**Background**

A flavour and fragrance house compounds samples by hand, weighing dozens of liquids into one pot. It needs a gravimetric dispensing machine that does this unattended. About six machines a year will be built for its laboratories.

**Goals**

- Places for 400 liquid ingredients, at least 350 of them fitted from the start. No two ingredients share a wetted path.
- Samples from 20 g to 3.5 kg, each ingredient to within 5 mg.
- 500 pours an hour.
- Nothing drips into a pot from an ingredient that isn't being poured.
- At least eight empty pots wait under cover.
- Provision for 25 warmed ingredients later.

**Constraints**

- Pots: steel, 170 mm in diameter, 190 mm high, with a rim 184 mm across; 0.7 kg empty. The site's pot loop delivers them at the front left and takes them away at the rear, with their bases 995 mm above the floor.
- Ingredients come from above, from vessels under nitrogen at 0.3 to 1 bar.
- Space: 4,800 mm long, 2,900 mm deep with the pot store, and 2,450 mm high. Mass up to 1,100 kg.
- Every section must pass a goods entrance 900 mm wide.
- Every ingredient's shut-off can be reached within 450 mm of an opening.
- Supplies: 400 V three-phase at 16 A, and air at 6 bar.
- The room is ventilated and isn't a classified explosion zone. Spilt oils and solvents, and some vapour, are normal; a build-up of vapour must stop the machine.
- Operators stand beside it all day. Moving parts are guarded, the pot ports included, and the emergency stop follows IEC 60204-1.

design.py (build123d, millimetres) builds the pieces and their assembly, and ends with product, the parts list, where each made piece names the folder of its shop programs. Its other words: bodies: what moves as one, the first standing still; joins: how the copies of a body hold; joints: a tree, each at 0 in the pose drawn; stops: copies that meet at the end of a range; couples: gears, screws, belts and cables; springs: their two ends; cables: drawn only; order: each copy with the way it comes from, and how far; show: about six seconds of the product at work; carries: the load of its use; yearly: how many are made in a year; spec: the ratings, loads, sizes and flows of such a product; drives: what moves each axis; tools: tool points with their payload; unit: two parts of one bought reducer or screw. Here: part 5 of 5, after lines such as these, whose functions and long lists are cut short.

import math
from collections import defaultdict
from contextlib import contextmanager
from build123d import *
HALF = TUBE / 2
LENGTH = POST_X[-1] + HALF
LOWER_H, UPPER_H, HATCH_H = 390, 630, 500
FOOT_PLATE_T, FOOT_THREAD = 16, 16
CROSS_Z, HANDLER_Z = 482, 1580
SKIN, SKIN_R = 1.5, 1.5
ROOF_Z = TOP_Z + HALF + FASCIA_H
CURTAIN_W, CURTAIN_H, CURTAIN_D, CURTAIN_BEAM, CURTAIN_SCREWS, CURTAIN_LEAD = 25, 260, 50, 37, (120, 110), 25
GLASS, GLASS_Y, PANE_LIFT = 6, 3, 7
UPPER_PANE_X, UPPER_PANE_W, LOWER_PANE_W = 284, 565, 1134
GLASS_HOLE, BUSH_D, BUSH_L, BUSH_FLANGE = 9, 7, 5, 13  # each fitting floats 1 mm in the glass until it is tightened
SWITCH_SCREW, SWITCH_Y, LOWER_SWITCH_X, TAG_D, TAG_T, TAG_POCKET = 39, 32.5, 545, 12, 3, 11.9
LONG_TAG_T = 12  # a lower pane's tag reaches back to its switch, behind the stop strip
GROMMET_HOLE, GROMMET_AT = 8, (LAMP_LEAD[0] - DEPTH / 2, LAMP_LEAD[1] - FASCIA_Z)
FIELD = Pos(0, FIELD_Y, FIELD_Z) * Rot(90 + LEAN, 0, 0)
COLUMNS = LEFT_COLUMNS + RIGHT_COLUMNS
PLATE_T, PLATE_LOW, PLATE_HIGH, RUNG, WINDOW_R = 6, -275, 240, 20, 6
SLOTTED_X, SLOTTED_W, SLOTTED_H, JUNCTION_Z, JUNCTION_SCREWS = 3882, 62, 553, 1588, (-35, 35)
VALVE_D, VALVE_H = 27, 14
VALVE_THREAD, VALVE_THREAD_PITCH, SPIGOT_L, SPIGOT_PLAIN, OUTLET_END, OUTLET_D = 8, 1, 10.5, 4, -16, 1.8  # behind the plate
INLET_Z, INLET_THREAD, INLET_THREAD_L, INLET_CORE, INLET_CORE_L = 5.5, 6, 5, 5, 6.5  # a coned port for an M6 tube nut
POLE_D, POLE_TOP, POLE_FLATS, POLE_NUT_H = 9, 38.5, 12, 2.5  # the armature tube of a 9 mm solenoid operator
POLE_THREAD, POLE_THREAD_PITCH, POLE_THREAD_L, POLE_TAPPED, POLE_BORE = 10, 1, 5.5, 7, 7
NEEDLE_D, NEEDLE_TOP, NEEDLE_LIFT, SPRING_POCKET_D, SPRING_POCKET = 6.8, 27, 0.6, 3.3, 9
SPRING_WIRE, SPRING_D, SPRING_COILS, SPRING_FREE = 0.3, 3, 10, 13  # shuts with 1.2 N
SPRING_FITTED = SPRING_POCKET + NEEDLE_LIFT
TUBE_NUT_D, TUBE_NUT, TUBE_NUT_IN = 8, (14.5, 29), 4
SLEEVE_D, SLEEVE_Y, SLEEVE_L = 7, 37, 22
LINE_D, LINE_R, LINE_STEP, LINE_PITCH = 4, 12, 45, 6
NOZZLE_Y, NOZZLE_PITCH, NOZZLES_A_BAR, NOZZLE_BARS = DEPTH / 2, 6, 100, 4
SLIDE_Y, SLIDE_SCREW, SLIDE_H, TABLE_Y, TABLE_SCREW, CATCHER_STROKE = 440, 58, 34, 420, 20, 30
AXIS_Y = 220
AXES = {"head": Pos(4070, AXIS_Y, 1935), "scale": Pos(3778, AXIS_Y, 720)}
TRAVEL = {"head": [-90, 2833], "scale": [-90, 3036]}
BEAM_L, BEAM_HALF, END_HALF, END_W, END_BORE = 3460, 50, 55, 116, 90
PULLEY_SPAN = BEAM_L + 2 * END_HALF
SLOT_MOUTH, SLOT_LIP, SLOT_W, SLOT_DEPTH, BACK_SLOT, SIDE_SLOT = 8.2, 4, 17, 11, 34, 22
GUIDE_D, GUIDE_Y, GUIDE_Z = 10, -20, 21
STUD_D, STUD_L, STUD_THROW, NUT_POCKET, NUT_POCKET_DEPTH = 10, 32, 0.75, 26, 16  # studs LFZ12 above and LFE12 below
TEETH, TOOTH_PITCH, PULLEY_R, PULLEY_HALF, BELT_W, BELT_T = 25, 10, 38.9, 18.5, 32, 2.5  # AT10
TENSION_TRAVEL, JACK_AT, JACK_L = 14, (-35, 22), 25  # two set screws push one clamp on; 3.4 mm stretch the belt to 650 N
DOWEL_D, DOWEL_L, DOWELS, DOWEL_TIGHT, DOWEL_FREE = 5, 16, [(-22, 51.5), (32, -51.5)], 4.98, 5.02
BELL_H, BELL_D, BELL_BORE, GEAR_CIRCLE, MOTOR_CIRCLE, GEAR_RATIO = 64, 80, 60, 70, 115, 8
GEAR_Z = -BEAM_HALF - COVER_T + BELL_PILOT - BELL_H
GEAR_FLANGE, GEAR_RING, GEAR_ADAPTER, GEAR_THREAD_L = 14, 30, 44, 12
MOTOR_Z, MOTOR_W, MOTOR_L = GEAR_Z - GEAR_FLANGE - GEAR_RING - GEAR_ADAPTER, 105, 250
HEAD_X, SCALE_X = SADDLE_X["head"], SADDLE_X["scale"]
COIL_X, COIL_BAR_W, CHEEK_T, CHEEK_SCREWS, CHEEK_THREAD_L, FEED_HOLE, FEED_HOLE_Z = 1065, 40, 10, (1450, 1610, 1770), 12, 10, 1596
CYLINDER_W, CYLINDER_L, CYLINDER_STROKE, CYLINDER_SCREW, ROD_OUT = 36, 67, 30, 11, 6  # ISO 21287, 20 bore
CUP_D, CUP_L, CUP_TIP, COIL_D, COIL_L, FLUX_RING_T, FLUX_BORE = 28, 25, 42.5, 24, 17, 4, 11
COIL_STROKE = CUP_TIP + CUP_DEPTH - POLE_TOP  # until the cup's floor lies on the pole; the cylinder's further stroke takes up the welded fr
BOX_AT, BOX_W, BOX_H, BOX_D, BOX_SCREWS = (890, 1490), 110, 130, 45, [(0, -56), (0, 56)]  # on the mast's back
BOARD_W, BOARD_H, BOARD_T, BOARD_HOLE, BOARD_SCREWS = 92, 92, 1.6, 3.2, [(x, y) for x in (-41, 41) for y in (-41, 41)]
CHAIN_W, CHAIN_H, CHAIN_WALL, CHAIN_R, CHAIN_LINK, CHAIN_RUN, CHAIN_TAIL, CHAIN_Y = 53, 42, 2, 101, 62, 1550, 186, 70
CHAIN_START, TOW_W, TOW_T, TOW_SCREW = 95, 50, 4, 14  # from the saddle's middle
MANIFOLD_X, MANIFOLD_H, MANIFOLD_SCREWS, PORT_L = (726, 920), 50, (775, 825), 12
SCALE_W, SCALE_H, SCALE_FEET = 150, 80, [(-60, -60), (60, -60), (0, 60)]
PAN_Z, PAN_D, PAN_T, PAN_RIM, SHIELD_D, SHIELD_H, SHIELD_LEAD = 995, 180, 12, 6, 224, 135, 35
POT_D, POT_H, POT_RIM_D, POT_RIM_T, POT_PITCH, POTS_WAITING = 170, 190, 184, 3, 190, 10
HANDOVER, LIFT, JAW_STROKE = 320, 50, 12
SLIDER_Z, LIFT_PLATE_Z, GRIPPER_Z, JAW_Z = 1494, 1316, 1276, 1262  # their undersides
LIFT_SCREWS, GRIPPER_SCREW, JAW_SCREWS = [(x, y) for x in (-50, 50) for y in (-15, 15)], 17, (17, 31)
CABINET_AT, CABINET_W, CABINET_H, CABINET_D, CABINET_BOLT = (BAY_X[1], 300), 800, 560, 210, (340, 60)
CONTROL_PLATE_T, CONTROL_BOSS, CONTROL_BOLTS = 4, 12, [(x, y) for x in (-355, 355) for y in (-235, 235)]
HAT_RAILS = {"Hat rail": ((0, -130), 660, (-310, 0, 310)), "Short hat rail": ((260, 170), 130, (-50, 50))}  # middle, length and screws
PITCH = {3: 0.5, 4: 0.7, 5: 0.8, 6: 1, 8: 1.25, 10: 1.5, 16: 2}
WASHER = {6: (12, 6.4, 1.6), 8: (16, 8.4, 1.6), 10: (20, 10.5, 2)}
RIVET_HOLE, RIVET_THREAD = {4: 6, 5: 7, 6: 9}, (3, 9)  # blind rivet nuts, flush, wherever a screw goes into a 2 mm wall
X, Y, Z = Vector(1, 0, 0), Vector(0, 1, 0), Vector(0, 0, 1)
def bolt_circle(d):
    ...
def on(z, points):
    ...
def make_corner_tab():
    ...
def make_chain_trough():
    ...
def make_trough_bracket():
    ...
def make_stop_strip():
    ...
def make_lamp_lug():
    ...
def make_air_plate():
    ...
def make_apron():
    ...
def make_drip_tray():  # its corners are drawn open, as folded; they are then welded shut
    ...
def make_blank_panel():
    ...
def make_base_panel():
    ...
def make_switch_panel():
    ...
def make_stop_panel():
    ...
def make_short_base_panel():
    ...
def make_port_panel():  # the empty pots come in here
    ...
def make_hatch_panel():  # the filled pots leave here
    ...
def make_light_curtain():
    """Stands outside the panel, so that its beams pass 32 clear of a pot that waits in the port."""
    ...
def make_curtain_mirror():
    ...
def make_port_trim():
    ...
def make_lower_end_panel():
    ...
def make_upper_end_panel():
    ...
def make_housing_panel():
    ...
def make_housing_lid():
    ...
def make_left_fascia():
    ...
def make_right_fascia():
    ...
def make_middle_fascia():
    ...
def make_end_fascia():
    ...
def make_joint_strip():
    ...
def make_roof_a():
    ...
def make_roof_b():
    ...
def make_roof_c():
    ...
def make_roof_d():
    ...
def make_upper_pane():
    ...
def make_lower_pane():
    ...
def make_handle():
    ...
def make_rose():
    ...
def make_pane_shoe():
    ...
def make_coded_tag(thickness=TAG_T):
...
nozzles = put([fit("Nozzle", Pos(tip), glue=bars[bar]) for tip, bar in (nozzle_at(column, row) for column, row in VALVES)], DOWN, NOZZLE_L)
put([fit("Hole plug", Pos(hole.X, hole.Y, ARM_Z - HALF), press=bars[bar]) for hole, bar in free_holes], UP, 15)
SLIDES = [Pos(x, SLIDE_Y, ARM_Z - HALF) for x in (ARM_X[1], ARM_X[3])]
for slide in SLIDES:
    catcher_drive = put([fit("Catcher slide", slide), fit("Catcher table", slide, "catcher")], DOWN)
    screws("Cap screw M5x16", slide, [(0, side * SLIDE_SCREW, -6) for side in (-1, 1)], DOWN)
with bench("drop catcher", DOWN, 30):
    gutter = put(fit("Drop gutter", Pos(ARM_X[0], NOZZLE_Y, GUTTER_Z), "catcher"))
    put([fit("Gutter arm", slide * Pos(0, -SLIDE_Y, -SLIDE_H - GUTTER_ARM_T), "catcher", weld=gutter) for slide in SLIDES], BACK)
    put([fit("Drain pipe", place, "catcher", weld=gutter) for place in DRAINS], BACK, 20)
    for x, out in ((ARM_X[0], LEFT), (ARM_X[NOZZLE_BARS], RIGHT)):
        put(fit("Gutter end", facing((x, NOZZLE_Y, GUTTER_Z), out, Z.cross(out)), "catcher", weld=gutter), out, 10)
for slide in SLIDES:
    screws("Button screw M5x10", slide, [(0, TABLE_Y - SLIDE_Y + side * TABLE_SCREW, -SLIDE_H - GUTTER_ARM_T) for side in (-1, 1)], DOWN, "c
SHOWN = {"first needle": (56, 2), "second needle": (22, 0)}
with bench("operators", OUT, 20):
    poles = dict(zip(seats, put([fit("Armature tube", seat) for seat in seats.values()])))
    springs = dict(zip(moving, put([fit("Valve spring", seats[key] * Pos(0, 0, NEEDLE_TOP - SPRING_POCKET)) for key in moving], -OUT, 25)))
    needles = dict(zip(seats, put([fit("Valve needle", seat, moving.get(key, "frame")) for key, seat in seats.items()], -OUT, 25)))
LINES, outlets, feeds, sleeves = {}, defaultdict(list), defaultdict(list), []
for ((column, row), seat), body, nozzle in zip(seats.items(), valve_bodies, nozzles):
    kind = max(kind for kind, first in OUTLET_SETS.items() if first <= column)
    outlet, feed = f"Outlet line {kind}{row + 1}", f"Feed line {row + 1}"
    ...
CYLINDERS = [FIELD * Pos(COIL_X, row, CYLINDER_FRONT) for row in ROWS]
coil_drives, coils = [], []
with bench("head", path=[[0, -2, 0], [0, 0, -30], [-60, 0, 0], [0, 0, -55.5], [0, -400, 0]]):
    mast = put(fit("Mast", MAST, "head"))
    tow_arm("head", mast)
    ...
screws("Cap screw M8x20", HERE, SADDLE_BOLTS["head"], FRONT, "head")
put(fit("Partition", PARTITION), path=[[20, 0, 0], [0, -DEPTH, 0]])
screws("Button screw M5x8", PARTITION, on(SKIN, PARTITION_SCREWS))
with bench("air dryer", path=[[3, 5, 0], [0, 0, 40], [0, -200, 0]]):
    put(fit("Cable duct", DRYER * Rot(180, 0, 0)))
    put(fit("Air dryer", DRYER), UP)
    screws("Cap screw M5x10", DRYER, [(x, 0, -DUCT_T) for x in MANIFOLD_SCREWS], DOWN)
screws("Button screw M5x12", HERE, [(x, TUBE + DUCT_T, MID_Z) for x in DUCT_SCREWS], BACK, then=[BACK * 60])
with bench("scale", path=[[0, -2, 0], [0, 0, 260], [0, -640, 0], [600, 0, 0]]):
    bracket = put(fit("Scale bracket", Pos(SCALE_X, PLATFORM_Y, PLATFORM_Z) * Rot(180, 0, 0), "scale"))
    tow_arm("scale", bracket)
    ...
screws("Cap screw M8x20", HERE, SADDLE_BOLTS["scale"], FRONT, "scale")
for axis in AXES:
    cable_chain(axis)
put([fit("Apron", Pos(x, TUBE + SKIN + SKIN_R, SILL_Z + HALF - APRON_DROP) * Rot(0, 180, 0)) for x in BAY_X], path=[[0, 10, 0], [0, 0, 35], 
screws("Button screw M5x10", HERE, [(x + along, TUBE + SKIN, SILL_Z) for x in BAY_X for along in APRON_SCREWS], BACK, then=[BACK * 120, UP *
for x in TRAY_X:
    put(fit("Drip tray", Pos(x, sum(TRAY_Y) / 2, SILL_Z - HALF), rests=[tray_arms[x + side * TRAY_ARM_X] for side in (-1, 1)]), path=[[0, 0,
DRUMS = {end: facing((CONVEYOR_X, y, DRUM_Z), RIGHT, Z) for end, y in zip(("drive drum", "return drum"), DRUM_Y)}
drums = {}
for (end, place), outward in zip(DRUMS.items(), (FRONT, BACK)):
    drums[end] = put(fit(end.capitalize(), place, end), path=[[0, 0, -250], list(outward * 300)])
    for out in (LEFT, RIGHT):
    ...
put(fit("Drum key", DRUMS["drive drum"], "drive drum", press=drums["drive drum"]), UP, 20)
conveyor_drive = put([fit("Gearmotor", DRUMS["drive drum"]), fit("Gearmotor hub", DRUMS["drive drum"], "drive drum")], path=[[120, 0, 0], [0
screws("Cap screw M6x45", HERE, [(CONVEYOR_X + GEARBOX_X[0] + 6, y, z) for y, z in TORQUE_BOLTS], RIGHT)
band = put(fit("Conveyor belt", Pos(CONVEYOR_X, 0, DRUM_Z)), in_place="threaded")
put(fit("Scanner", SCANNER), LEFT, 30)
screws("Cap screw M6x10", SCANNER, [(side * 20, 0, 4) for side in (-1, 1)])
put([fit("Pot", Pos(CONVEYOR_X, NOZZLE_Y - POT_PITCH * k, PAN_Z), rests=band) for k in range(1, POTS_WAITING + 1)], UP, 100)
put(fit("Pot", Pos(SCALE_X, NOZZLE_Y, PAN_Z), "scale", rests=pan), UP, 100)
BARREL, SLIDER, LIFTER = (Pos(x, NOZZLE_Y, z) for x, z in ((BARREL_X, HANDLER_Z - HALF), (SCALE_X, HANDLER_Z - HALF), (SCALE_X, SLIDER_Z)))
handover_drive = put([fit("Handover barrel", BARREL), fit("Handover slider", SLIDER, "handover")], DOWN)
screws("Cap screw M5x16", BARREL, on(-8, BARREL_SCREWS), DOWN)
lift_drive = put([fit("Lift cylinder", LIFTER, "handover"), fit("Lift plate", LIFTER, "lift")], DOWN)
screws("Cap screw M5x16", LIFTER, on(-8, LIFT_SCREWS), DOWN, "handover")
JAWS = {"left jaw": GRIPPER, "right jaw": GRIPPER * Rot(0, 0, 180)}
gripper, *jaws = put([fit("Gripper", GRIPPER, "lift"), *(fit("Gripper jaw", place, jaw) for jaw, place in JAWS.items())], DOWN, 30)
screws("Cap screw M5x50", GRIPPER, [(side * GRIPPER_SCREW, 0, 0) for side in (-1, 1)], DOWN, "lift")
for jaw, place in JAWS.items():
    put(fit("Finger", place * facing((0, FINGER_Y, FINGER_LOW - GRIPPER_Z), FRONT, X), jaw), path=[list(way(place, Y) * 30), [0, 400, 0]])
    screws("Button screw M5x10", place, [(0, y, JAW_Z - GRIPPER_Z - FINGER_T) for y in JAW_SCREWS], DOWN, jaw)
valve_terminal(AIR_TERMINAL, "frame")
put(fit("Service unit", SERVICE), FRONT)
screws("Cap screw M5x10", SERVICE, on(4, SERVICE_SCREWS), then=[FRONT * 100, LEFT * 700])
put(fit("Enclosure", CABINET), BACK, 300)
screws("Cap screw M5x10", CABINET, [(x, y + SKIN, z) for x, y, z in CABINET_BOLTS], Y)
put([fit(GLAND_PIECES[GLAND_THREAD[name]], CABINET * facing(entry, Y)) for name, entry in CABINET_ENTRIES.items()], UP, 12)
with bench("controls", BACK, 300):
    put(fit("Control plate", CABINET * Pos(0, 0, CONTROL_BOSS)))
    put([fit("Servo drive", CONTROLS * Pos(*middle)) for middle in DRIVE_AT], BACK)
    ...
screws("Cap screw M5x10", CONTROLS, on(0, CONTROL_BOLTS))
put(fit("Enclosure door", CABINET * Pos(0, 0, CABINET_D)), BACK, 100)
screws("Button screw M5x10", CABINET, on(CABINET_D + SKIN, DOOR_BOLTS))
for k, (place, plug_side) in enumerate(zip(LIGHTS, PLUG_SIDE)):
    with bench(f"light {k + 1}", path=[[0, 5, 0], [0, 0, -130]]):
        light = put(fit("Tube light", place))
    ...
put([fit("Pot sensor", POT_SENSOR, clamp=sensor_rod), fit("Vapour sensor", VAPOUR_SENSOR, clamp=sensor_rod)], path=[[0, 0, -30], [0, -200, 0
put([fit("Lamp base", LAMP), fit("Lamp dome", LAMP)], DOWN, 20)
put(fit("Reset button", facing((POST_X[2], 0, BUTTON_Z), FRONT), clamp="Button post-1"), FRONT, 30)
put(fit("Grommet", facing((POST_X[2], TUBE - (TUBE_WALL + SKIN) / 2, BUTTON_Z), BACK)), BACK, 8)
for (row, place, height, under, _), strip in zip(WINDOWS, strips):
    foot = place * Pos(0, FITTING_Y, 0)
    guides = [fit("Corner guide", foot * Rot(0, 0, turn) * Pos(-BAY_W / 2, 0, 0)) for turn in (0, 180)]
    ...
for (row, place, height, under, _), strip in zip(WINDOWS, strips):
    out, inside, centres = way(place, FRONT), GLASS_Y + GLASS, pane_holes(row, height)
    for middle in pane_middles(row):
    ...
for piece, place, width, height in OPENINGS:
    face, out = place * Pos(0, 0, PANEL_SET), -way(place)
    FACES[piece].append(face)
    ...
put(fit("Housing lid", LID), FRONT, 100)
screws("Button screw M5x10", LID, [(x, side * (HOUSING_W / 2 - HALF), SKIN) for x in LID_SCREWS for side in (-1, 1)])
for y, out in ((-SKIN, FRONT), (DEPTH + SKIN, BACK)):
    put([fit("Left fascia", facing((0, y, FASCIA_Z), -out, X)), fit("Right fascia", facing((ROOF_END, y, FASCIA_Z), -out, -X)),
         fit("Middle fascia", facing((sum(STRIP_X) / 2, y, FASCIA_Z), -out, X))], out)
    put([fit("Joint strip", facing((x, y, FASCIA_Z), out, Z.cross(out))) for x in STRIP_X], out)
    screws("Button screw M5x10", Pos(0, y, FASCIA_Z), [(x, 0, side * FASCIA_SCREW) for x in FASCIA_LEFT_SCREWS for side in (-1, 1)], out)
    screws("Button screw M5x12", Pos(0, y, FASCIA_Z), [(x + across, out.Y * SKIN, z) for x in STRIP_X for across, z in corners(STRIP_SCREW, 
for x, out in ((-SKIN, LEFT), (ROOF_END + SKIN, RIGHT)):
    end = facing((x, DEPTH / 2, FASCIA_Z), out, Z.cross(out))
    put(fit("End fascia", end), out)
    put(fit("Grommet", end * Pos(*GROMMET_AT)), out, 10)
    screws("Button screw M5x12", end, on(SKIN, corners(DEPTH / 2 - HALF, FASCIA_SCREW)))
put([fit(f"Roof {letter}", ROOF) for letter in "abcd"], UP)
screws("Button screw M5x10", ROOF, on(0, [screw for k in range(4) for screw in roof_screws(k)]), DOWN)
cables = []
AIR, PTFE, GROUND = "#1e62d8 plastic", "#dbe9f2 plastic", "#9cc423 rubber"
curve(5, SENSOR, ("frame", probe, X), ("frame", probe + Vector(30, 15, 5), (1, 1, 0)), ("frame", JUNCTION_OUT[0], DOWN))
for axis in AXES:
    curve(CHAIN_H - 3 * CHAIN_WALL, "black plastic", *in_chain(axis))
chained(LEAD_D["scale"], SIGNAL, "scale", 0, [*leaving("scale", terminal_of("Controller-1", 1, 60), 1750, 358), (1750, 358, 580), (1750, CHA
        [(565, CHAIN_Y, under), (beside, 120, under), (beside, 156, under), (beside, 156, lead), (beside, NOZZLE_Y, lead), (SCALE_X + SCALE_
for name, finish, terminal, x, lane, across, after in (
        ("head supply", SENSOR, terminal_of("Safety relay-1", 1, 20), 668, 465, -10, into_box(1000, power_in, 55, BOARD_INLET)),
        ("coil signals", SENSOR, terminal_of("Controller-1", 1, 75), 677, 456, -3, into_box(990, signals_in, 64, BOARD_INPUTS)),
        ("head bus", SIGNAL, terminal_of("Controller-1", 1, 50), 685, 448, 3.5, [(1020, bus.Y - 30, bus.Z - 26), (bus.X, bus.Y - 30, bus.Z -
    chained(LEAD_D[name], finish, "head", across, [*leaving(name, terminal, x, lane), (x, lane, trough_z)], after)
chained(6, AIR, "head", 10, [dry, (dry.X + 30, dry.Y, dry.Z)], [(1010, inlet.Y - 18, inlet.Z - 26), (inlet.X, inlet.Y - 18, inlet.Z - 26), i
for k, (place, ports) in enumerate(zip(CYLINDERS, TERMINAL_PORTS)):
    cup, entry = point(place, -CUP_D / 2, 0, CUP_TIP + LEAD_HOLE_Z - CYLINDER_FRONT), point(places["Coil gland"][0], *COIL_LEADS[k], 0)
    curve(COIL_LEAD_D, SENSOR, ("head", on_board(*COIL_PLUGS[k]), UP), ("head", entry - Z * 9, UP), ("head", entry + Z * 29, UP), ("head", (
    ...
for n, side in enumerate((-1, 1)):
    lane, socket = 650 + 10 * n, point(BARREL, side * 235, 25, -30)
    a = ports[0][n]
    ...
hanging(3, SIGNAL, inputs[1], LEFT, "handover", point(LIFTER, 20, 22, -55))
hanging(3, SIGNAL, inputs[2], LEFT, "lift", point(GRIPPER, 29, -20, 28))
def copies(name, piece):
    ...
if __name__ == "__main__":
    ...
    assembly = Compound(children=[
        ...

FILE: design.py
        *copies("Apron", make_apron()),  # Apron
        *copies("Air plate", make_air_plate()),  # Air plate
        *copies("Lamp lug", make_lamp_lug()),  # Lamp lug
        *copies("Sensor rod", make_sensor_rod()),  # Sensor rod
        *copies("Trough bracket", make_trough_bracket()),  # Trough bracket
        *copies("Chain trough", make_chain_trough()),  # Chain trough
        *copies("Rivet nut M5", make_rivet_nut(5)),  # Rivet nut M5
        *copies("Earth stud", make_earth_stud()),  # Earth stud
        *copies("Corner tab", make_corner_tab()),  # Corner tab
        *copies("Stop strip", make_stop_strip()),  # Stop strip
        *copies("Conveyor side", make_conveyor_side()),  # Conveyor side
        *copies("Conveyor bed", make_conveyor_bed()),  # Conveyor bed
        *copies("Conveyor lug", make_conveyor_lug()),  # Conveyor lug
        *copies("Dead plate", make_dead_plate()),  # Dead plate
        *copies("Rivet nut M4", make_rivet_nut(4)),  # Rivet nut M4
        *copies("Rivet nut M6", make_rivet_nut(6)),  # Rivet nut M6
        *copies("Foot nut", make_foot_nut()),  # Foot nut
        *copies("Levelling foot", make_levelling_foot()),  # Levelling foot
        *copies("Right valve plate", make_right_valve_plate()),  # Right valve plate
        *copies("Left valve plate", make_left_valve_plate()),  # Left valve plate
        *copies("Heater", make_heater()),  # Heater
        *copies("Heated plate", make_heated_plate()),  # Heated plate
        *copies("Warning sign", make_warning_sign()),  # Warning sign
        *copies("Junction box", make_junction_box()),  # Junction box
        *copies("Axis beam", make_axis_beam()),  # Axis beam
        *copies("Guide shaft", make_guide_shaft()),  # Guide shaft
        *copies("Slot nut", make_slot_nut()),  # Slot nut
        *copies("Saddle", make_saddle()),  # Saddle
        *copies("Washer M10", make_washer(10)),  # Washer M10
        *copies("Track roller", make_track_roller()),  # Track roller
        *copies("Eccentric stud", make_eccentric_stud()),  # Eccentric stud
        *copies("Roller stud", make_roller_stud()),  # Roller stud
        *copies("Stud nut", make_stud_nut()),  # Stud nut
        *copies("Belt clamp", make_belt_clamp()),  # Belt clamp
        *copies("Wiper", make_wiper()),  # Wiper
        *copies("Lower cover", make_lower_cover()),  # Lower cover
        *copies("Idler shaft", make_idler_shaft()),  # Idler shaft
        *copies("Pulley", make_pulley()),  # Pulley
        *copies("Bearing outer ring", make_bearing_outer_ring()),  # Bearing outer ring
        *copies("Bearing inner ring", make_bearing_inner_ring()),  # Bearing inner ring
        *copies("Pulley housing", make_pulley_housing()),  # Pulley housing
        *copies("Dowel", make_dowel()),  # Dowel
        *copies("Upper cover", make_upper_cover()),  # Upper cover
        *copies("Buffer", make_buffer()),  # Buffer
        *copies("Drive cover", make_drive_cover()),  # Drive cover
        *copies("Gearhead flange", make_gearhead_flange()),  # Gearhead flange
        *copies("Gearhead ring", make_gearhead_ring()),  # Gearhead ring
        *copies("Gearhead adapter", make_gearhead_adapter()),  # Gearhead adapter
        *copies("Gearhead carrier", make_gearhead_carrier()),  # Gearhead carrier
        *copies("Gearhead sun", make_gearhead_sun()),  # Gearhead sun
        *copies("Coupling", make_coupling()),  # Coupling
        *copies("Bell", make_bell()),  # Bell
        *copies("Drive shaft", make_drive_shaft()),  # Drive shaft
        *copies("Pulley key", make_pulley_key()),  # Pulley key
        *copies("Toothed belt", make_toothed_belt()),  # Toothed belt
        *copies("Limit switch", make_limit_switch()),  # Limit switch
        *copies("End stop", make_end_stop()),  # End stop
        *copies("Washer M8", make_washer(8)),  # Washer M8
        *copies("Servo stator", make_servo_stator()),  # Servo stator
        *copies("Servo rotor", make_servo_rotor()),  # Servo rotor
        *copies("Nozzle bar", make_nozzle_bar()),  # Nozzle bar
        *copies("Last nozzle bar", make_last_nozzle_bar()),  # Last nozzle bar
        *copies("Hole plug", make_hole_plug()),  # Hole plug
        *copies("Nozzle", make_nozzle()),  # Nozzle
        *copies("Catcher slide", make_catcher_slide()),  # Catcher slide
        *copies("Catcher table", make_catcher_table()),  # Catcher table
        *copies("Drop gutter", make_drop_gutter()),  # Drop gutter
        *copies("Gutter arm", make_gutter_arm()),  # Gutter arm
        *copies("Gutter end", make_gutter_end()),  # Gutter end
        *copies("Drain pipe", make_drain_pipe()),  # Drain pipe
        *copies("Valve body", make_valve_body()),  # Valve body
        *copies("Steel valve body", make_steel_valve_body()),  # Steel valve body
        *copies("Valve nut", make_valve_nut()),  # Valve nut
        *copies("Valve needle", make_valve_needle()),  # Valve needle
        *copies("Valve spring", make_valve_spring()),  # Valve spring
        *copies("Armature tube", make_armature_tube()),  # Armature tube
        *copies("Feed line 1", make_feed_line(0)),  # Feed line 1
        *copies("Feed line 2", make_feed_line(1)),  # Feed line 2
        *copies("Feed line 3", make_feed_line(2)),  # Feed line 3
        *copies("Feed line 4", make_feed_line(3)),  # Feed line 4
        *copies("Feed line 5", make_feed_line(4)),  # Feed line 5
        *copies("Outlet line A1", make_outlet_line("A", 0)),  # Outlet line A1
        *copies("Outlet line A2", make_outlet_line("A", 1)),  # Outlet line A2
        *copies("Outlet line A3", make_outlet_line("A", 2)),  # Outlet line A3
        *copies("Outlet line A4", make_outlet_line("A", 3)),  # Outlet line A4
        *copies("Outlet line B1", make_outlet_line("B", 0)),  # Outlet line B1
        *copies("Outlet line B2", make_outlet_line("B", 1)),  # Outlet line B2
        *copies("Outlet line B3", make_outlet_line("B", 2)),  # Outlet line B3
        *copies("Outlet line B4", make_outlet_line("B", 3)),  # Outlet line B4
        *copies("Outlet line B5", make_outlet_line("B", 4)),  # Outlet line B5
        *copies("Outlet line C1", make_outlet_line("C", 0)),  # Outlet line C1
        *copies("Outlet line C2", make_outlet_line("C", 1)),  # Outlet line C2
        *copies("Outlet line C3", make_outlet_line("C", 2)),  # Outlet line C3
        *copies("Outlet line C4", make_outlet_line("C", 3)),  # Outlet line C4
        *copies("Outlet line C5", make_outlet_line("C", 4)),  # Outlet line C5
        *copies("Line sleeve", make_line_sleeve()),  # Line sleeve
        *copies("Mast", make_mast()),  # Mast
        *copies("Cylinder cheek", make_cylinder_cheek()),  # Cylinder cheek
        *copies("Cylinder bar", make_cylinder_bar()),  # Cylinder bar
        *copies("Tow arm", make_tow_arm()),  # Tow arm
        *copies("Coil cylinder", make_coil_cylinder()),  # Coil cylinder
        *copies("Coil piston", make_coil_piston()),  # Coil piston
        *copies("Coil cup", make_coil_cup()),  # Coil cup
        *copies("Magnet coil", make_magnet_coil()),  # Magnet coil
        *copies("Flux ring", make_flux_ring()),  # Flux ring
        *copies("Valve terminal", make_valve_terminal()),  # Valve terminal
        *copies("Board box", make_board_box()),  # Board box
        *copies("Gland", make_gland(16)),  # Gland
        *copies("Gland M12", make_gland(12)),  # Gland M12
        *copies("Gland M20", make_gland(20)),  # Gland M20
        *copies("Coil gland", make_gland(20, COIL_LEADS)),  # Coil gland
        *copies("Coil board", make_coil_board()),  # Coil board
        *copies("Board box lid", make_board_box_lid()),  # Board box lid
        *copies("Scale bracket", make_scale_bracket()),  # Scale bracket
        *copies("Draught shield", make_draught_shield()),  # Draught shield
        *copies("Grommet", make_grommet(GROMMET_HOLE)),  # Grommet
        *copies("Scale case", make_scale_case()),  # Scale case
        *copies("Weigh cell", make_weigh_cell()),  # Weigh cell
        *copies("Scale pan", make_scale_pan()),  # Scale pan
        *copies("Chain loop", make_chain_loop()),  # Chain loop
        *copies("Chain end", make_chain_end()),  # Chain end
        *copies("Chain anchor", make_chain_anchor()),  # Chain anchor
        *copies("Drip tray", make_drip_tray()),  # Drip tray
        *copies("Drive drum", make_drive_drum()),  # Drive drum
        *copies("Take up plate", make_take_up_plate()),  # Take up plate
        *copies("Washer M6", make_washer(6)),  # Washer M6
        *copies("Flange bearing", make_flange_bearing()),  # Flange bearing
        *copies("Flange bearing ring", make_flange_bearing_ring()),  # Flange bearing ring
        *copies("Return drum", make_return_drum()),  # Return drum
        *copies("Drum key", make_drum_key()),  # Drum key
        *copies("Gearmotor", make_gearmotor()),  # Gearmotor
        *copies("Gearmotor hub", make_gearmotor_hub()),  # Gearmotor hub
        *copies("Conveyor belt", make_conveyor_belt()),  # Conveyor belt
        *copies("Scanner", make_scanner()),  # Scanner
        *copies("Pot", make_pot()),  # Pot
        *copies("Handover barrel", make_handover_barrel()),  # Handover barrel
        *copies("Handover slider", make_handover_slider()),  # Handover slider
        *copies("Lift cylinder", make_lift_cylinder()),  # Lift cylinder
        *copies("Lift plate", make_lift_plate()),  # Lift plate
        *copies("Gripper", make_gripper()),  # Gripper
        *copies("Gripper jaw", make_gripper_jaw()),  # Gripper jaw
        *copies("Finger", make_finger()),  # Finger
        *copies("Service unit", make_service_unit()),  # Service unit
        *copies("Enclosure", make_enclosure()),  # Enclosure
        *copies("Control plate", make_control_plate()),  # Control plate
        *copies("Servo drive", make_servo_drive()),  # Servo drive
        *copies("Hat rail", hat_rail("Hat rail")),  # Hat rail
        *copies("Short hat rail", hat_rail("Short hat rail")),  # Short hat rail
        *copies("Main isolator", rail_unit("Main isolator")),  # Main isolator
        *copies("Heater breaker", rail_unit("Heater breaker")),  # Heater breaker
        *copies("Contactor", rail_unit("Contactor")),  # Contactor
        *copies("Motor starter", rail_unit("Motor starter")),  # Motor starter
        *copies("Power supply", rail_unit("Power supply")),  # Power supply
        *copies("Safety relay", rail_unit("Safety relay")),  # Safety relay
        *copies("Controller", rail_unit("Controller")),  # Controller
        *copies("Terminal strip", rail_unit("Terminal strip")),  # Terminal strip
        *copies("Enclosure door", make_enclosure_door()),  # Enclosure door
        *copies("Tube light", make_tube_light()),  # Tube light
        *copies("Light holder", make_light_holder()),  # Light holder
        *copies("Light plug", make_light_plug()),  # Light plug
        *copies("Pot sensor", make_pot_sensor()),  # Pot sensor
        *copies("Vapour sensor", make_vapour_sensor()),  # Vapour sensor
        *copies("Lamp base", make_lamp_base()),  # Lamp base
        *copies("Lamp dome", make_lamp_dome()),  # Lamp dome
        *copies("Reset button", make_reset_button()),  # Reset button
        *copies("Corner guide", make_corner_guide()),  # Corner guide
        *copies("Centre guide", make_centre_guide()),  # Centre guide
        *copies("Pane switch", make_pane_switch()),  # Pane switch
        *copies("Lower pane switch", make_lower_pane_switch()),  # Lower pane switch
        *copies("Upper pane", make_upper_pane()),  # Upper pane
        *copies("Lower pane", make_lower_pane()),  # Lower pane
        *copies("Rose", make_rose()),  # Rose
        *copies("Handle", make_handle()),  # Handle
        *copies("Pane shoe", make_pane_shoe()),  # Pane shoe
        *copies("Pot magnet", make_pot_magnet()),  # Pot magnet
        *copies("Coded tag", make_coded_tag()),  # Coded tag
        *copies("Long coded tag", make_coded_tag(LONG_TAG_T)),  # Long coded tag
        *copies("Base panel", make_base_panel()),  # Base panel
        *copies("Stop panel", make_stop_panel()),  # Stop panel
        *copies("Switch panel", make_switch_panel()),  # Switch panel
        *copies("Isolator handle", make_isolator_handle()),  # Isolator handle
        *copies("Blank panel", make_blank_panel()),  # Blank panel
        *copies("Short base panel", make_short_base_panel()),  # Short base panel
        *copies("Hatch panel", make_hatch_panel()),  # Hatch panel
        *copies("Light curtain", make_light_curtain()),  # Light curtain
        *copies("Curtain mirror", make_curtain_mirror()),  # Curtain mirror
        *copies("Port trim", make_port_trim()),  # Port trim
        *copies("Port panel", make_port_panel()),  # Port panel
        *copies("Stop button", make_stop_button()),  # Stop button
        *copies("Lower end panel", make_lower_end_panel()),  # Lower end panel
        *copies("Upper end panel", make_upper_end_panel()),  # Upper end panel
        *copies("Housing panel", make_housing_panel()),  # Housing panel
        *copies("Housing lid", make_housing_lid()),  # Housing lid
        *copies("Left fascia", make_left_fascia()),  # Left fascia
        *copies("Right fascia", make_right_fascia()),  # Right fascia
        *copies("Middle fascia", make_middle_fascia()),  # Middle fascia
        *copies("Joint strip", make_joint_strip()),  # Joint strip
        *copies("End fascia", make_end_fascia()),  # End fascia
        *copies("Roof a", make_roof_a()),  # Roof a
        *copies("Roof b", make_roof_b()),  # Roof b
        *copies("Roof c", make_roof_c()),  # Roof c
        *copies("Roof d", make_roof_d()),  # Roof d
        *copies("Button screw M5x8", make_button_screw(5, 8)),  # Button screw M5x8
        *copies("Button screw M5x10", make_button_screw(5, 10)),  # Button screw M5x10
        *copies("Button screw M5x12", make_button_screw(5, 12)),  # Button screw M5x12
        *copies("Button screw M5x16", make_button_screw(5, 16)),  # Button screw M5x16
        *copies("Button screw M5x20", make_button_screw(5, 20)),  # Button screw M5x20
        *copies("Button screw M8x16", make_button_screw(8, 16)),  # Button screw M8x16
        *copies("Cap screw M3x8", make_cap_screw(3, 8)),  # Cap screw M3x8
        *copies("Cap screw M4x5", make_cap_screw(4, 5)),  # Cap screw M4x5
        *copies("Cap screw M4x8", make_cap_screw(4, 8)),  # Cap screw M4x8
        *copies("Cap screw M4x12", make_cap_screw(4, 12)),  # Cap screw M4x12
        *copies("Cap screw M4x20", make_cap_screw(4, 20)),  # Cap screw M4x20
        *copies("Cap screw M4x35", make_cap_screw(4, 35)),  # Cap screw M4x35
        *copies("Cap screw M5x8", make_cap_screw(5, 8)),  # Cap screw M5x8
        *copies("Cap screw M5x10", make_cap_screw(5, 10)),  # Cap screw M5x10
        *copies("Cap screw M5x12", make_cap_screw(5, 12)),  # Cap screw M5x12
        *copies("Cap screw M5x16", make_cap_screw(5, 16)),  # Cap screw M5x16
        *copies("Cap screw M5x20", make_cap_screw(5, 20)),  # Cap screw M5x20
        *copies("Cap screw M5x50", make_cap_screw(5, 50)),  # Cap screw M5x50
        *copies("Cap screw M6x10", make_cap_screw(6, 10)),  # Cap screw M6x10
        *copies("Cap screw M6x12", make_cap_screw(6, 12)),  # Cap screw M6x12
        *copies("Cap screw M6x16", make_cap_screw(6, 16)),  # Cap screw M6x16
        *copies("Cap screw M6x20", make_cap_screw(6, 20)),  # Cap screw M6x20
        *copies("Cap screw M6x25", make_cap_screw(6, 25)),  # Cap screw M6x25
        *copies("Cap screw M6x45", make_cap_screw(6, 45)),  # Cap screw M6x45
        *copies("Cap screw M6x65", make_cap_screw(6, 65)),  # Cap screw M6x65
        *copies("Cap screw M8x16", make_cap_screw(8, 16)),  # Cap screw M8x16
        *copies("Cap screw M8x20", make_cap_screw(8, 20)),  # Cap screw M8x20
        *copies("Cap screw M8x25", make_cap_screw(8, 25)),  # Cap screw M8x25
        *copies("Set screw M5x25", make_set_screw(5, JACK_L)),  # Set screw M5x25
        *copies("Glass screw M5x12", make_glass_screw(5, 12)),  # Glass screw M5x12
        *copies("Glass screw M5x16", make_glass_screw(5, 16)),  # Glass screw M5x16
        *copies("Glass screw M5x20", make_glass_screw(5, 20)),  # Glass screw M5x20
    ])


def made(material, finish, *names, **more):
    return {name: {"folder": name.lower().replace(" ", "_"), "material": material, "finish": finish, **more} for name in names}


def bought(what, material, finish, grams=None, **more):
    return {"bought": what, "material": material, "finish": finish, **({"grams": grams} if grams else {}), **more}


def threads(d, starts, depth, toward=Z, male=False, pitch=None):
    return [{"male": male, "d": d, "pitch": pitch or PITCH[d], "from": list(Vector(start)), "to": list(Vector(start) + toward * depth)} for start in starts]


def slide(name, parent, at, axis, travel, **more):
    return {"name": name, "type": "slide", "on": parent, "moves": name, "at": list(at), "axis": list(axis), "range": travel, **more}


def hinge(name, at, axis):
    return {"name": name, "type": "hinge", "on": "frame", "moves": name, "at": list(at), "axis": list(axis)}


def dose(needle):
    """Head and scale go to a valve and its nozzle, the catcher clears, and the coil lifts the needle."""
    column, row = SHOWN[needle]
    coil = f"coil {row + 1}"
    return [{"move": {"head": COLUMNS[column] - COIL_X, "scale": nozzle_at(column, row)[0].X - SCALE_X, "handover": -HANDOVER}, "seconds": 1.3},
            {"move": {coil: COIL_STROKE, "catcher": CATCHER_STROKE}, "seconds": 0.3}, {"move": {needle: NEEDLE_LIFT}, "seconds": 0.3},
            {"move": {needle: 0}, "seconds": 0.1}, {"move": {coil: 0, "catcher": 0}, "seconds": 0.3}]


STEEL, ALLOY, BLACK, GREY = "stainless steel", "aluminium", "black plastic", "grey plastic"
GEARHEAD, SERVO = "planetary gearbox, size 80, 8:1, 50 N m, with clamp hub", "brushless servo motor 400 V 830 W, 2.4 N m, 3300 rpm, with resolver and holding brake"
COMPACT, TABLE = f"compact air cylinder ISO 21287, 20 x {CYLINDER_STROKE}, non-rotating, with position switches", "air cylinder with slide table, 16 x 30, with position switches"
RODLESS, GUIDED = "rodless air cylinder 25 x 320, with position switches", "guided air cylinder 25 x 50, with lock valves and position switches"
PARALLEL, WEIGHER = "parallel gripper with air cylinder and closing spring, size 20, 24 mm stroke, with position switches", "force-compensation weigh module 6 kg x 1 mg, 24 V"
WORM, UNIT_BEARING = "worm gear motor 400 V 180 W, 30:1, hollow shaft 18", "oval flange bearing unit UFL004 with clamp collar"
OPERATOR = f"solenoid operator {POLE_D} mm without coil, normally closed: armature tube M10 x 1 with FFKM seal, FFKM-tipped plunger and spring"
GUIDEWAY = f"track roller guideway 52 wide, two hardened shafts {GUIDE_D} rolled into a slotted aluminium profile, cut to {BEAM_L}"
CHAIN, LIGHT = "cable chain 53 x 42, R101, with end brackets and strain relief", "LED tube light 24 V 12 W, IP67"
LAMP_UNIT, ENCLOSURE, BOARD_BOX = "dome signal lamp, green, 24 V 1 W", "steel enclosure 800 x 560 x 210, IP66", "polycarbonate box 110 x 130 x 48, IP66"
SCREW_STANDARDS = {"Cap screw": "ISO4762", "Button screw": "ISO7380", "Set screw": "ISO4026"}
CENTRE = [(0, 0, 0)]
CURTAIN_THREADS = threads(5, [(0, side * CURTAIN_SCREWS[1], 0) for side in (-1, 1)], 10)
STUD_THREAD = threads(STUD_D, [(0, 0, -STUD_L)], 16, UP, True)
GLAND_M20 = threads(20, CENTRE, 8, DOWN, True, 1.5)
BODY_THREAD = threads(VALVE_THREAD, [(0, 0, -SPIGOT_PLAIN)], SPIGOT_L - SPIGOT_PLAIN, DOWN, True, VALVE_THREAD_PITCH)
DEGREES_A_MM = 360 / (TEETH * TOOTH_PITCH)
RELEASED = {jaw: JAW_STROKE for jaw in JAWS}

product = {
    "name": "HCSD gravimetric dispenser, liquid module with 400 valve places",
    "yearly": 6,
    "pieces": {
        **made("stainless steel 304", STEEL, "Corner post", "Inner post", "Button post", "Front top rail", "Rear top rail", "Bay rail", "Sill rail", "Middle rail", "Left middle rail",
               "Joint corner post", "Joint post", "Bolted housing post", "Rear sill rail", "Rear middle rail", "Conveyor rail", "Conveyor lug", "Rack tie", "Rack stay",
               "Tray lug", "Floor sheet", "Short floor sheet", "Housing floor sheet", "Short rail", "Cross rail", "Roof bar", "Bearer", "Roof post", "Fascia post", "Strip post", "Housing post", "Housing rail", "Housing top rail",
               "Rack rail", "Rack upright", "Rack top rail", "Rack rib", "Nozzle arm", "Tray arm", "Handler beam", "Foot plate", "Corner tab", "Hanger", "Hanger gusset",
               "Chain trough", "Trough bracket", "Slotted upright", "Air plate", "Partition", "Cable duct", "Apron", "Blank panel", "Base panel", "Switch panel", "Stop panel", "Short base panel", "Hatch panel", "Port panel",
               "Lower end panel", "Upper end panel", "Housing panel", "Housing lid", "Left fascia", "Right fascia", "Middle fascia", "End fascia", "Joint strip",
               "Roof a", "Roof b", "Roof c", "Roof d", "Heated plate", "Sensor rod", "Mast", "Cylinder cheek", "Cylinder bar", "Tow arm", "Scale bracket", "Draught shield",
               "Belt clamp", "End stop", "Idler shaft", "Drive shaft", "Finger", "Conveyor side", "Conveyor bed", "Dead plate", "Take up plate", "Return drum", "Drive drum"),
        **made("stainless steel 304", "polished stainless steel", "Handle"),
        **made("stainless steel 304", "black paint", "Lamp lug"),
        **made("stainless steel 304", STEEL, "Left valve plate", "Right valve plate"),
        **made("acetal (POM)", "white plastic", "Valve body", threads=BODY_THREAD),
        **made("stainless steel 316", STEEL, "Steel valve body", threads=BODY_THREAD),
        **made("stainless steel 316", STEEL, "Nozzle", "Nozzle bar", "Last nozzle bar", "Drop gutter", "Gutter end", "Gutter arm", "Drain pipe", "Drip tray"),
        **made("stainless steel 430", STEEL, "Flux ring"),
        **made("stainless steel 430", STEEL, "Coil cup", threads=threads(CUP_THREAD, [(0, 0, CUP_L + CUP_STUD)], CUP_STUD - CUP_RELIEF[1], DOWN, True)),
        **made("stainless steel 430", "black paint", "Stop strip"),
        **made("acetal (POM)", BLACK, "Pane shoe", "Corner guide", "Centre guide", "Wiper"),
        **made("aluminium 6061-T6", ALLOY, "Saddle", "Pulley housing", "Upper cover", "Lower cover", "Drive cover", "Bell", "Scale pan"),
        **made("galvanised steel DX51D", "zinc steel", "Control plate"),
        **made("FR4", "green plastic", "Coil board"),
        "Levelling foot": bought("levelling foot M16 x 150, base 80", "stainless steel 304", STEEL, 480, threads=threads(FOOT_THREAD, [(0, 0, 150)], 114, DOWN, True)),
        "Upper pane": bought(f"toughened glass 6 mm, blue, {UPPER_PANE_W} x {UPPER_H - PANE_LIFT - 1}", "glass", "#1479ad clear"),
        "Lower pane": bought(f"toughened glass 6 mm, blue, {LOWER_PANE_W} x {LOWER_H - PANE_LIFT - 1}", "glass", "#1479ad clear"),
        "Rose": bought("nylon washer DIN 9021 M5", "PA6", "light grey plastic"),
        "Hole plug": bought("silicone plug for a 3 mm hole, 10 long, with head", "silicone", "light grey plastic"),
        "Pot magnet": bought("pot magnet 20 x 10 with M5 thread", "steel", BLACK, 22, threads=threads(5, CENTRE, 8)),
        "Pane switch": bought("coded safety switch 24 V, two channels", "PBT-GF30", BLACK, 60),
        "Lower pane switch": bought("coded safety switch 24 V, two channels, upright", "PBT-GF30", BLACK, 70),
        "Coded tag": bought("coded tag 12 x 3 with a ribbed rim", "PBT-GF30", BLACK),
        "Long coded tag": bought(f"coded tag {TAG_D} x {LONG_TAG_T}", "PBT-GF30", BLACK),
        "Light curtain": bought("safety light curtain 24 V, 220 high, 14 mm resolution, with muting", "aluminium", "yellow paint", 300, threads=CURTAIN_THREADS),
        "Curtain mirror": bought("passive mirror bar, 220 high", "aluminium", "yellow paint", 220, threads=CURTAIN_THREADS),
        "Port trim": bought("rubber edge trim for 1.5 sheet, 850 long", "rubber EPDM", "black rubber"),
        "Armature tube": bought(OPERATOR, "stainless steel 430", "steel", threads=threads(POLE_THREAD, [(0, 0, VALVE_H)], POLE_THREAD_L, DOWN, True, POLE_THREAD_PITCH)),
        "Valve needle": bought(OPERATOR, "stainless steel 430", STEEL),
        "Line sleeve": bought(f"slit marker sleeve {SLEEVE_D} x {SLEEVE_L} for 4 mm tube", "silicone", "#c4e02a plastic"),
        **{name: bought(f"PTFE tube {LINE_D} x 2.7, cut to {sum((b - a).length for a, b in zip(path, path[1:])):.0f}", "PTFE", PTFE, flexible=True)
           for name, path in LINES.items() if name.startswith("Outlet")},
        **{name: bought(f"PTFE line {LINE_D} x 2.7 with ferrule and tube nut M6, for row {name[-1]}", "PTFE", PTFE, flexible=True,
                        threads=threads(INLET_THREAD, [(0, VALVE_D / 2 - TUBE_NUT_IN, 0)], TUBE_NUT_IN, Y, True)) for name in LINES if name.startswith("Feed")},
        "Dowel": {"bought": f"ISO2338 {DOWEL_D}x{DOWEL_L}"},
        "Earth stud": bought("earthing weld stud M6 with ring terminal and locking nut", "stainless steel 304", STEEL),
        **{f"Rivet nut M{d}": bought(f"blind rivet nut M{d}, flush, knurled", "stainless steel 304", STEEL,
                                     threads=threads(d, [(0, 0, -RIVET_THREAD[0])], RIVET_THREAD[1] - RIVET_THREAD[0], DOWN)) for d in RIVET_HOLE},
        **{f"Washer M{d}": {"bought": f"ISO7089 M{d}", "finish": STEEL} for d in WASHER},
        "Foot nut": {"bought": "ISO4035 M16", "finish": STEEL},
        "Valve nut": {"bought": f"ISO4035 M{VALVE_THREAD}x{VALVE_THREAD_PITCH}", "finish": STEEL},
        "Stud nut": {"bought": "ISO7040 M10"},
        "Tube light": bought(LIGHT, "PC", "white plastic", 420),
        "Light plug": bought("sealed plug cap for the tube light", "PA6", BLACK, 45),
        "Light holder": bought("clip holder for 38 mm tube lights", "PA6", BLACK),
        "Lamp base": bought(LAMP_UNIT, "PC", BLACK, 40, threads=threads(8, CENTRE, 10, UP, True)),
        "Lamp dome": bought(LAMP_UNIT, "PC", "#19e070 plastic", 15),
        "Reset button": bought("flush push button 19 mm, 24 V, with spring clip", "stainless steel 304", STEEL, 25),
        "Stop button": bought("emergency stop button 22 mm, two channels, with clamp collar", "PA6", "red plastic", 70),
        "Heater": bought("heating plate 230 V 200 W with thermostat and thermal fuse", "aluminium", ALLOY, threads=threads(8, on(-PLATE_T, HEATER_SCREWS), 12, DOWN)),
        "Warning sign": bought("self-adhesive warning triangle", "PVC", "#d6d61c plastic"),
        "Valve spring": bought(f"compression spring {SPRING_WIRE} x {SPRING_D} x {SPRING_FREE}, {SPRING_COILS} coils", "stainless steel 304", STEEL, 0.1),
        "Junction box": bought("junction box 140 x 94 x 60 with terminals, 5 glands M16 and 15 glands M12", "aluminium", "grey paint", 650, threads=threads(5, [(14, 0, z) for z in JUNCTION_SCREWS], 10, FRONT)),
        "Catcher slide": bought(TABLE, "aluminium", ALLOY, 230),
        "Catcher table": bought(TABLE, "aluminium", ALLOY, 110, threads=threads(5, [(0, TABLE_Y - SLIDE_Y + side * TABLE_SCREW, -SLIDE_H) for side in (-1, 1)], 10)),
        "Pot sensor": bought("photoelectric sensor 24 V with rod clamp", "PBT-GF30", BLACK, 30),
        "Vapour sensor": bought("solvent vapour sensor 24 V with rod clamp", "stainless steel 304", STEEL, 160),
        "Axis beam": bought(GUIDEWAY, "aluminium 6063-T6", ALLOY),
        "Guide shaft": bought(GUIDEWAY, "hardened shaft steel", "polished steel"),
        "Slot nut": bought("slot nut 8, M8", "steel", "zinc steel", threads=threads(8, [(0, 0, -SLOT_LIP)], 6.5, DOWN)),
        "Track roller": bought("track roller LFR5201-10, sealed", "bearing steel 100Cr6", "polished steel", 80),
        "Roller stud": bought("track roller stud LFZ12", "steel", "steel", threads=STUD_THREAD),
        "Eccentric stud": bought("eccentric track roller stud LFE12", "steel", "steel", threads=STUD_THREAD),
        "Bearing inner ring": {"bought": "BEARING 6004"},
        "Bearing outer ring": {"bought": "BEARING 6004"},
        "Pulley key": bought("parallel key DIN 6885 A 8 x 7 x 28", "steel C45", "steel"),
        "Drum key": bought("parallel key DIN 6885 A 6 x 6 x 40", "steel C45", "steel"),
        "Pulley": bought("toothed pulley AT10, 25 teeth, bore 25 with keyway", "aluminium", ALLOY),
        "Toothed belt": bought("toothed belt 32 AT10, open length 7340, steel cords", "TPU", "black rubber", 1500),
        "Coupling": bought("backlash-free jaw coupling 56 x 54, 20-20, with clamp hubs, 60 N m", "aluminium", ALLOY, 290),
        "Gearhead flange": bought(GEARHEAD, "aluminium", ALLOY, 480, threads=threads(6, on(GEAR_Z, bolt_circle(GEAR_CIRCLE)), GEAR_THREAD_L, DOWN)),
        "Gearhead ring": bought(GEARHEAD, "steel", "blackened steel", 470),
        "Gearhead adapter": bought(GEARHEAD, "aluminium", ALLOY, 650, threads=threads(8, on(MOTOR_Z, bolt_circle(MOTOR_CIRCLE)), 16)),
        "Gearhead carrier": bought(GEARHEAD, "steel", "steel", 700),
        "Gearhead sun": bought(GEARHEAD, "steel", "steel", 170),
        "Servo stator": bought(SERVO, "aluminium", "black paint", 4900),
        "Servo rotor": bought(SERVO, "steel", "steel", 1500),
        "Buffer": bought("rubber buffer 18 x 27 with M6 stud", "rubber NBR", "black rubber", 14, threads=threads(6, CENTRE, 10, DOWN, True)),
        "Limit switch": bought("inductive switch 24 V, 4 mm on all metals", "PBT-GF30", BLACK, 25),
        "Coil cylinder": bought(COMPACT, "aluminium", ALLOY, 150, threads=threads(5, on(CYLINDER_L, CYLINDER_SCREWS), 12, DOWN)),
        "Coil piston": bought(COMPACT, "stainless steel 304", STEEL, 45, threads=threads(CUP_THREAD, [(0, 0, -ROD_OUT)], ROD_THREAD_L)),
        "Magnet coil": bought("potted solenoid coil 24 V 12 W", "copper", "#c9d45a plastic", 45),
        "Valve terminal": bought("valve terminal 24 V 5 W with fieldbus, five 5/2 air valves with exhaust throttles, ten switch inputs, regulator and silencers", "aluminium", "dark grey paint", 1100),
        "Board box": bought(BOARD_BOX, "PC", "dark grey plastic", threads=threads(3, on(BOX_BOSS, BOARD_SCREWS), 7, DOWN) + threads(4, on(BOX_D, LID_BOSSES), 12, DOWN)
                            + [thread for entry, d in BOX_ENTRIES.items() for thread in threads(d, [entry], 6, FRONT if entry[1] > 0 else BACK, pitch=1.5)]),
        "Board box lid": bought("lid for the " + BOARD_BOX, "PC", "dark grey plastic"),
        "Gland": {"bought": "GLAND M16"},
        "Gland M12": {"bought": "GLAND M12"},
        "Gland M20": bought("cable gland M20 for 7 to 13 mm", "PA6", BLACK, threads=GLAND_M20),
        "Coil gland": bought("cable gland M20 with an insert for five 3 mm leads", "PA6", BLACK, threads=GLAND_M20),
        "Chain loop": bought(CHAIN, "PA6", BLACK),
        "Chain anchor": bought(CHAIN, "PA6", BLACK, 40),
        "Chain end": bought(CHAIN, "PA6", BLACK, 40, threads=threads(5, [(TOW_W / 2 + side * TOW_SCREW, 0, 9) for side in (-1, 1)], 8, DOWN)),  # brass inserts
        "Scale case": bought(WEIGHER, "stainless steel 304", STEEL, 2600, threads=threads(5, on(0, SCALE_FEET), 10)),
        "Weigh cell": bought(WEIGHER, "aluminium", ALLOY, 900, threads=threads(6, [(0, 0, SPIGOT_Z)], 14, DOWN)),
        "Pot": bought("sample pot 4 litres", "stainless steel 304", STEEL, prop=True),
        "Handover barrel": bought(RODLESS, "aluminium", ALLOY, 1500),
        "Handover slider": bought(RODLESS, "aluminium", ALLOY, 400, threads=threads(5, on(SLIDER_Z - HANDLER_Z + HALF, LIFT_SCREWS), 12)),
        "Lift cylinder": bought(GUIDED, "aluminium", ALLOY, 800),
        "Lift plate": bought(GUIDED, "steel", STEEL, 620, threads=threads(5, [(0, side * GRIPPER_SCREW, -LIFT_OUT) for side in (-1, 1)], 12)),
        "Gripper": bought(PARALLEL, "aluminium", ALLOY, 520),

        "Gripper jaw": bought(PARALLEL, "steel", STEEL, 100, threads=threads(5, [(0, y, JAW_Z - GRIPPER_Z) for y in JAW_SCREWS], 11)),
        "Conveyor belt": bought("conveyor belt 160 x 4915, polyurethane, with a pin splice", "TPU", "blue rubber"),
        "Flange bearing": bought(UNIT_BEARING, "zinc", "zinc steel", 130),
        "Flange bearing ring": bought(UNIT_BEARING, "bearing steel 100Cr6", "steel", 65),
        "Gearmotor": bought(WORM, "aluminium", "grey paint", 5600),
        "Gearmotor hub": bought(WORM, "steel", "steel", 800),
        "Scanner": bought("barcode scanner 24 V 4 W with a sensor that stops the pot", "aluminium", "blue paint", 250),
        "Air dryer": bought("membrane air dryer G1/4, 100 l/min, with carbon filter and manifold", "aluminium", "light grey paint", 1900, threads=threads(5, [(x, 0, 0) for x in MANIFOLD_SCREWS], 12)),
        "Service unit": bought("air filter and regulator G1/4 with gauge, soft-start and dump valve, and pressure switch", "aluminium", GREY, 450),
        "Enclosure": bought(ENCLOSURE, "steel", "light grey paint", threads=threads(5, on(CONTROL_BOSS, CONTROL_BOLTS), 10, DOWN) + threads(5, on(CABINET_D, DOOR_BOLTS), 12, DOWN)
                            + [thread for d, entries in ENTRIES_OF.items() for thread in threads(d, entries, 5, FRONT, pitch=1.5)]),
        "Enclosure door": bought("door for the " + ENCLOSURE, "steel", "light grey paint"),
        "Servo drive": bought("servo drive 400 V, 3 A rated, 9 A peak, with safe torque off and brake output", "aluminium", GREY, 2600),
        **{name: bought(f"top-hat rail EN 60715 35 x 7.5 x {length}", "steel", "zinc steel") for name, (_, length, _) in HAT_RAILS.items()},
        "Heater breaker": bought("residual-current circuit breaker 230 V 6 A, 30 mA, two poles, rail clip", "PA6", GREY, 220),
        "Main isolator": bought("main switch with circuit breaker 400 V 16 A, three poles, rail clip, with extension shaft", "PA6", GREY, 380),
        "Isolator handle": bought("lockable rotary handle for an 8 mm shaft, with clamp screw", "PA6", "red plastic"),
        "Grommet": bought("grommet 8 x 1.5 for a 4 mm cable", "rubber EPDM", "black rubber"),
        "Supply grommet": bought("grommet 16 x 1.5 for a 12 mm cable", "rubber EPDM", "black rubber"),
        "Contactor": bought("contactor 400 V 12 A, coil 24 V, rail clip", "PA6", GREY, 300),
        "Motor starter": bought("reversing motor starter 400 V 0.7 A with overload relay, rail clip", "PA6", GREY, 400),
        "Power supply": bought("power supply 400 V to 24 V 10 A, fused, rail clip", "aluminium", ALLOY, 900),
        "Safety relay": bought("safety relay 24 V, configurable, 20 inputs, instant and delayed outputs, manual reset, rail clip", "PA6", "yellow plastic", 300),
        "Controller": bought("industrial controller 24 V with 32 inputs, 32 outputs and fieldbus, rail clip", "PA6", GREY, 800),
        "Terminal strip": bought("terminal strip with fuses and earth terminals, rail clip", "PA6", GREY, 350),
        **{name: {"bought": f"{standard} {name.split()[-1]}", "finish": STEEL} for kind, standard in SCREW_STANDARDS.items() for name in places if name.startswith(kind)},
        **{f"Glass screw M5x{length}": bought(f"button screw M5 x {length} with captive nylon bush", "stainless steel 304", STEEL,
                                              threads=threads(5, [(0, 0, -BUSH_L)], length - 1 - BUSH_L, DOWN, True)) for length in (12, 16, 20)},
    },
    "bodies": dict(bodies),
    "joins": joins,
    "joints": [
        slide("head", "frame", (HEAD_X, AXIS_Y + GUIDE_Y, AXES["head"].position.Z), X, TRAVEL["head"]),
        slide("scale", "frame", (SCALE_X, AXIS_Y + GUIDE_Y, AXES["scale"].position.Z), X, TRAVEL["scale"], after={**RELEASED, "lift": LIFT}),
        *[slide(f"{axis} chain", "frame", point(place, CHAIN_RUN, 0, 0), X, [end / 2 for end in TRAVEL[axis]], lifts_off=True) for axis, place in CHAINS.items()],
        *[hinge(f"{axis} {part}", point(place, x, 0, 0), Z) for axis, place in AXES.items() for part, x in (("drive pulley", 0), ("idler pulley", -PULLEY_SPAN), ("rotor", 0))],
        *[slide(f"coil {k}", "head", place.position, -OUT, [0, COIL_STROKE], after={"head": COLUMNS[0] - COIL_X}) for k, place in enumerate(CYLINDERS, 1)],
        *[slide(name, "frame", point(seats[key], 0, 0, NEEDLE_SHOULDER), OUT, [0, NEEDLE_LIFT]) for name, key in SHOWN.items()],
        slide("catcher", "frame", point(SLIDES[1], 0, 0, -12), Y, [0, CATCHER_STROKE]),
        slide("handover", "frame", point(SLIDER, 0, 0, -25), X, [-HANDOVER, 0], after={**RELEASED, "lift": LIFT}),
        slide("lift", "handover", point(LIFTER, 0, 0, -LIFT_H), Z, [0, LIFT], after=RELEASED),
        *[slide(jaw, "lift", point(place, 0, sum(JAW_Y) / 2, 10), way(place, Y), [0, JAW_STROKE]) for jaw, place in JAWS.items()],
        *[hinge(end, place.position, X) for end, place in DRUMS.items()],
    ],
    "couples": [
        *[couple for axis, parts in axes.items() for couple in (
            {"follows": f"{axis} drive pulley", "drive": axis, "ratio": DEGREES_A_MM, "between": [parts["pulley"], parts["clamp"]], "belt": parts["belt"]},
            {"follows": f"{axis} idler pulley", "drive": f"{axis} drive pulley", "between": [parts["idler"], parts["pulley"]], "belt": parts["belt"]},
            {"follows": f"{axis} rotor", "drive": f"{axis} drive pulley", "ratio": GEAR_RATIO, "between": list(reversed(parts["gears"])), "unit": True})],
        *[{"follows": f"{axis} chain", "drive": axis, "ratio": 0.5, "cable": True} for axis in AXES],
        {"follows": "return drum", "drive": "drive drum", "between": [drums["return drum"], drums["drive drum"]], "belt": band},
    ],
    "springs": [{"copy": springs[key], "from": [name, list(point(seats[key], 0, 0, NEEDLE_TOP - SPRING_POCKET))],
                 "to": ["frame", list(point(seats[key], 0, 0, NEEDLE_TOP - SPRING_POCKET + SPRING_FITTED))]} for name, key in SHOWN.items()],
    "stops": [{"joint": name, "at": NEEDLE_LIFT, "between": [needles[key], poles[key]]} for name, key in SHOWN.items()],
    "drives": [  # air at 6 bar, the coil cylinders at 2; the belt axes: 2.4 N m x 8 x 0.95 on a pitch radius of 39.8
        # A needle has no drive listed: the coil that stands over it pulls it up with 9 N, against 1.9 N of spring and liquid
        *[{"joint": axis, "by": parts["motor"], "rated": 458, "peak": 1200, "speed": 1700, "brake": True} for axis, parts in axes.items()],
        *[{"joint": f"coil {k}", "by": by, "rated": 47, "peak": 63, "speed": 250} for k, by in enumerate(coil_drives, 1)],
        {"joint": "catcher", "by": catcher_drive, "rated": 90, "peak": 120, "speed": 170},
        {"joint": "handover", "by": handover_drive, "rated": 200, "peak": 290, "speed": 200},
        {"joint": "lift", "by": lift_drive, "rated": 150, "peak": 225, "speed": 50},
        *[{"joint": joint, "by": [gripper, jaw], "rated": 60, "peak": 80, "speed": 50} for joint, jaw in zip(JAWS, jaws)],
        {"joint": "drive drum", "by": conveyor_drive, "rated": 25, "peak": 45, "speed": 280},
    ],
    "tools": [{"on": pan, "at": [SCALE_X, NOZZLE_Y, PAN_Z], "payload_kg": 3.5},
              {"on": gripper, "at": [SCALE_X, NOZZLE_Y, PAN_Z + POT_H], "payload_kg": 4.2},
              {"on": coils[2], "at": list(point(FIELD, COIL_X, 0, CUP_TIP)), "payload_kg": 0}],
    "carries": [{"on": [pan], "newtons": 60}],
    "cables": cables,
    "order": order,
    "show": [{"light": True, "seconds": 0.1}, {"move": RELEASED, "seconds": 0.3}, {"move": {"lift": LIFT, "drive drum": 360}, "seconds": 0.5},
             *dose("first needle"), *dose("second needle"),
             {"move": {"head": 0, "scale": 0}, "seconds": 0.9}, {"move": {"handover": 0}, "seconds": 0.5}, {"move": {"lift": 0}, "seconds": 0.3},
             {"move": {jaw: 0 for jaw in JAWS}, "seconds": 0.2}],
    "spec": {"grams": 950000, "volts": 400, "watts": 2500, "size": [LENGTH + 64, None, ROOF_Z + SKIN], "hot": {"Heater-1": 60},
             "flows": [{"of": "oil", "bar": 1, "in": list(point(seats[key], 0, VALVE_D / 2, INLET_Z)), "out": list(point(seats[key], 0, 0, OUTLET_END + 2)),
                        "open": {name: NEEDLE_LIFT}, "shut": {name: 0}, "bore": 0.3} for name, key in SHOWN.items()]},
}
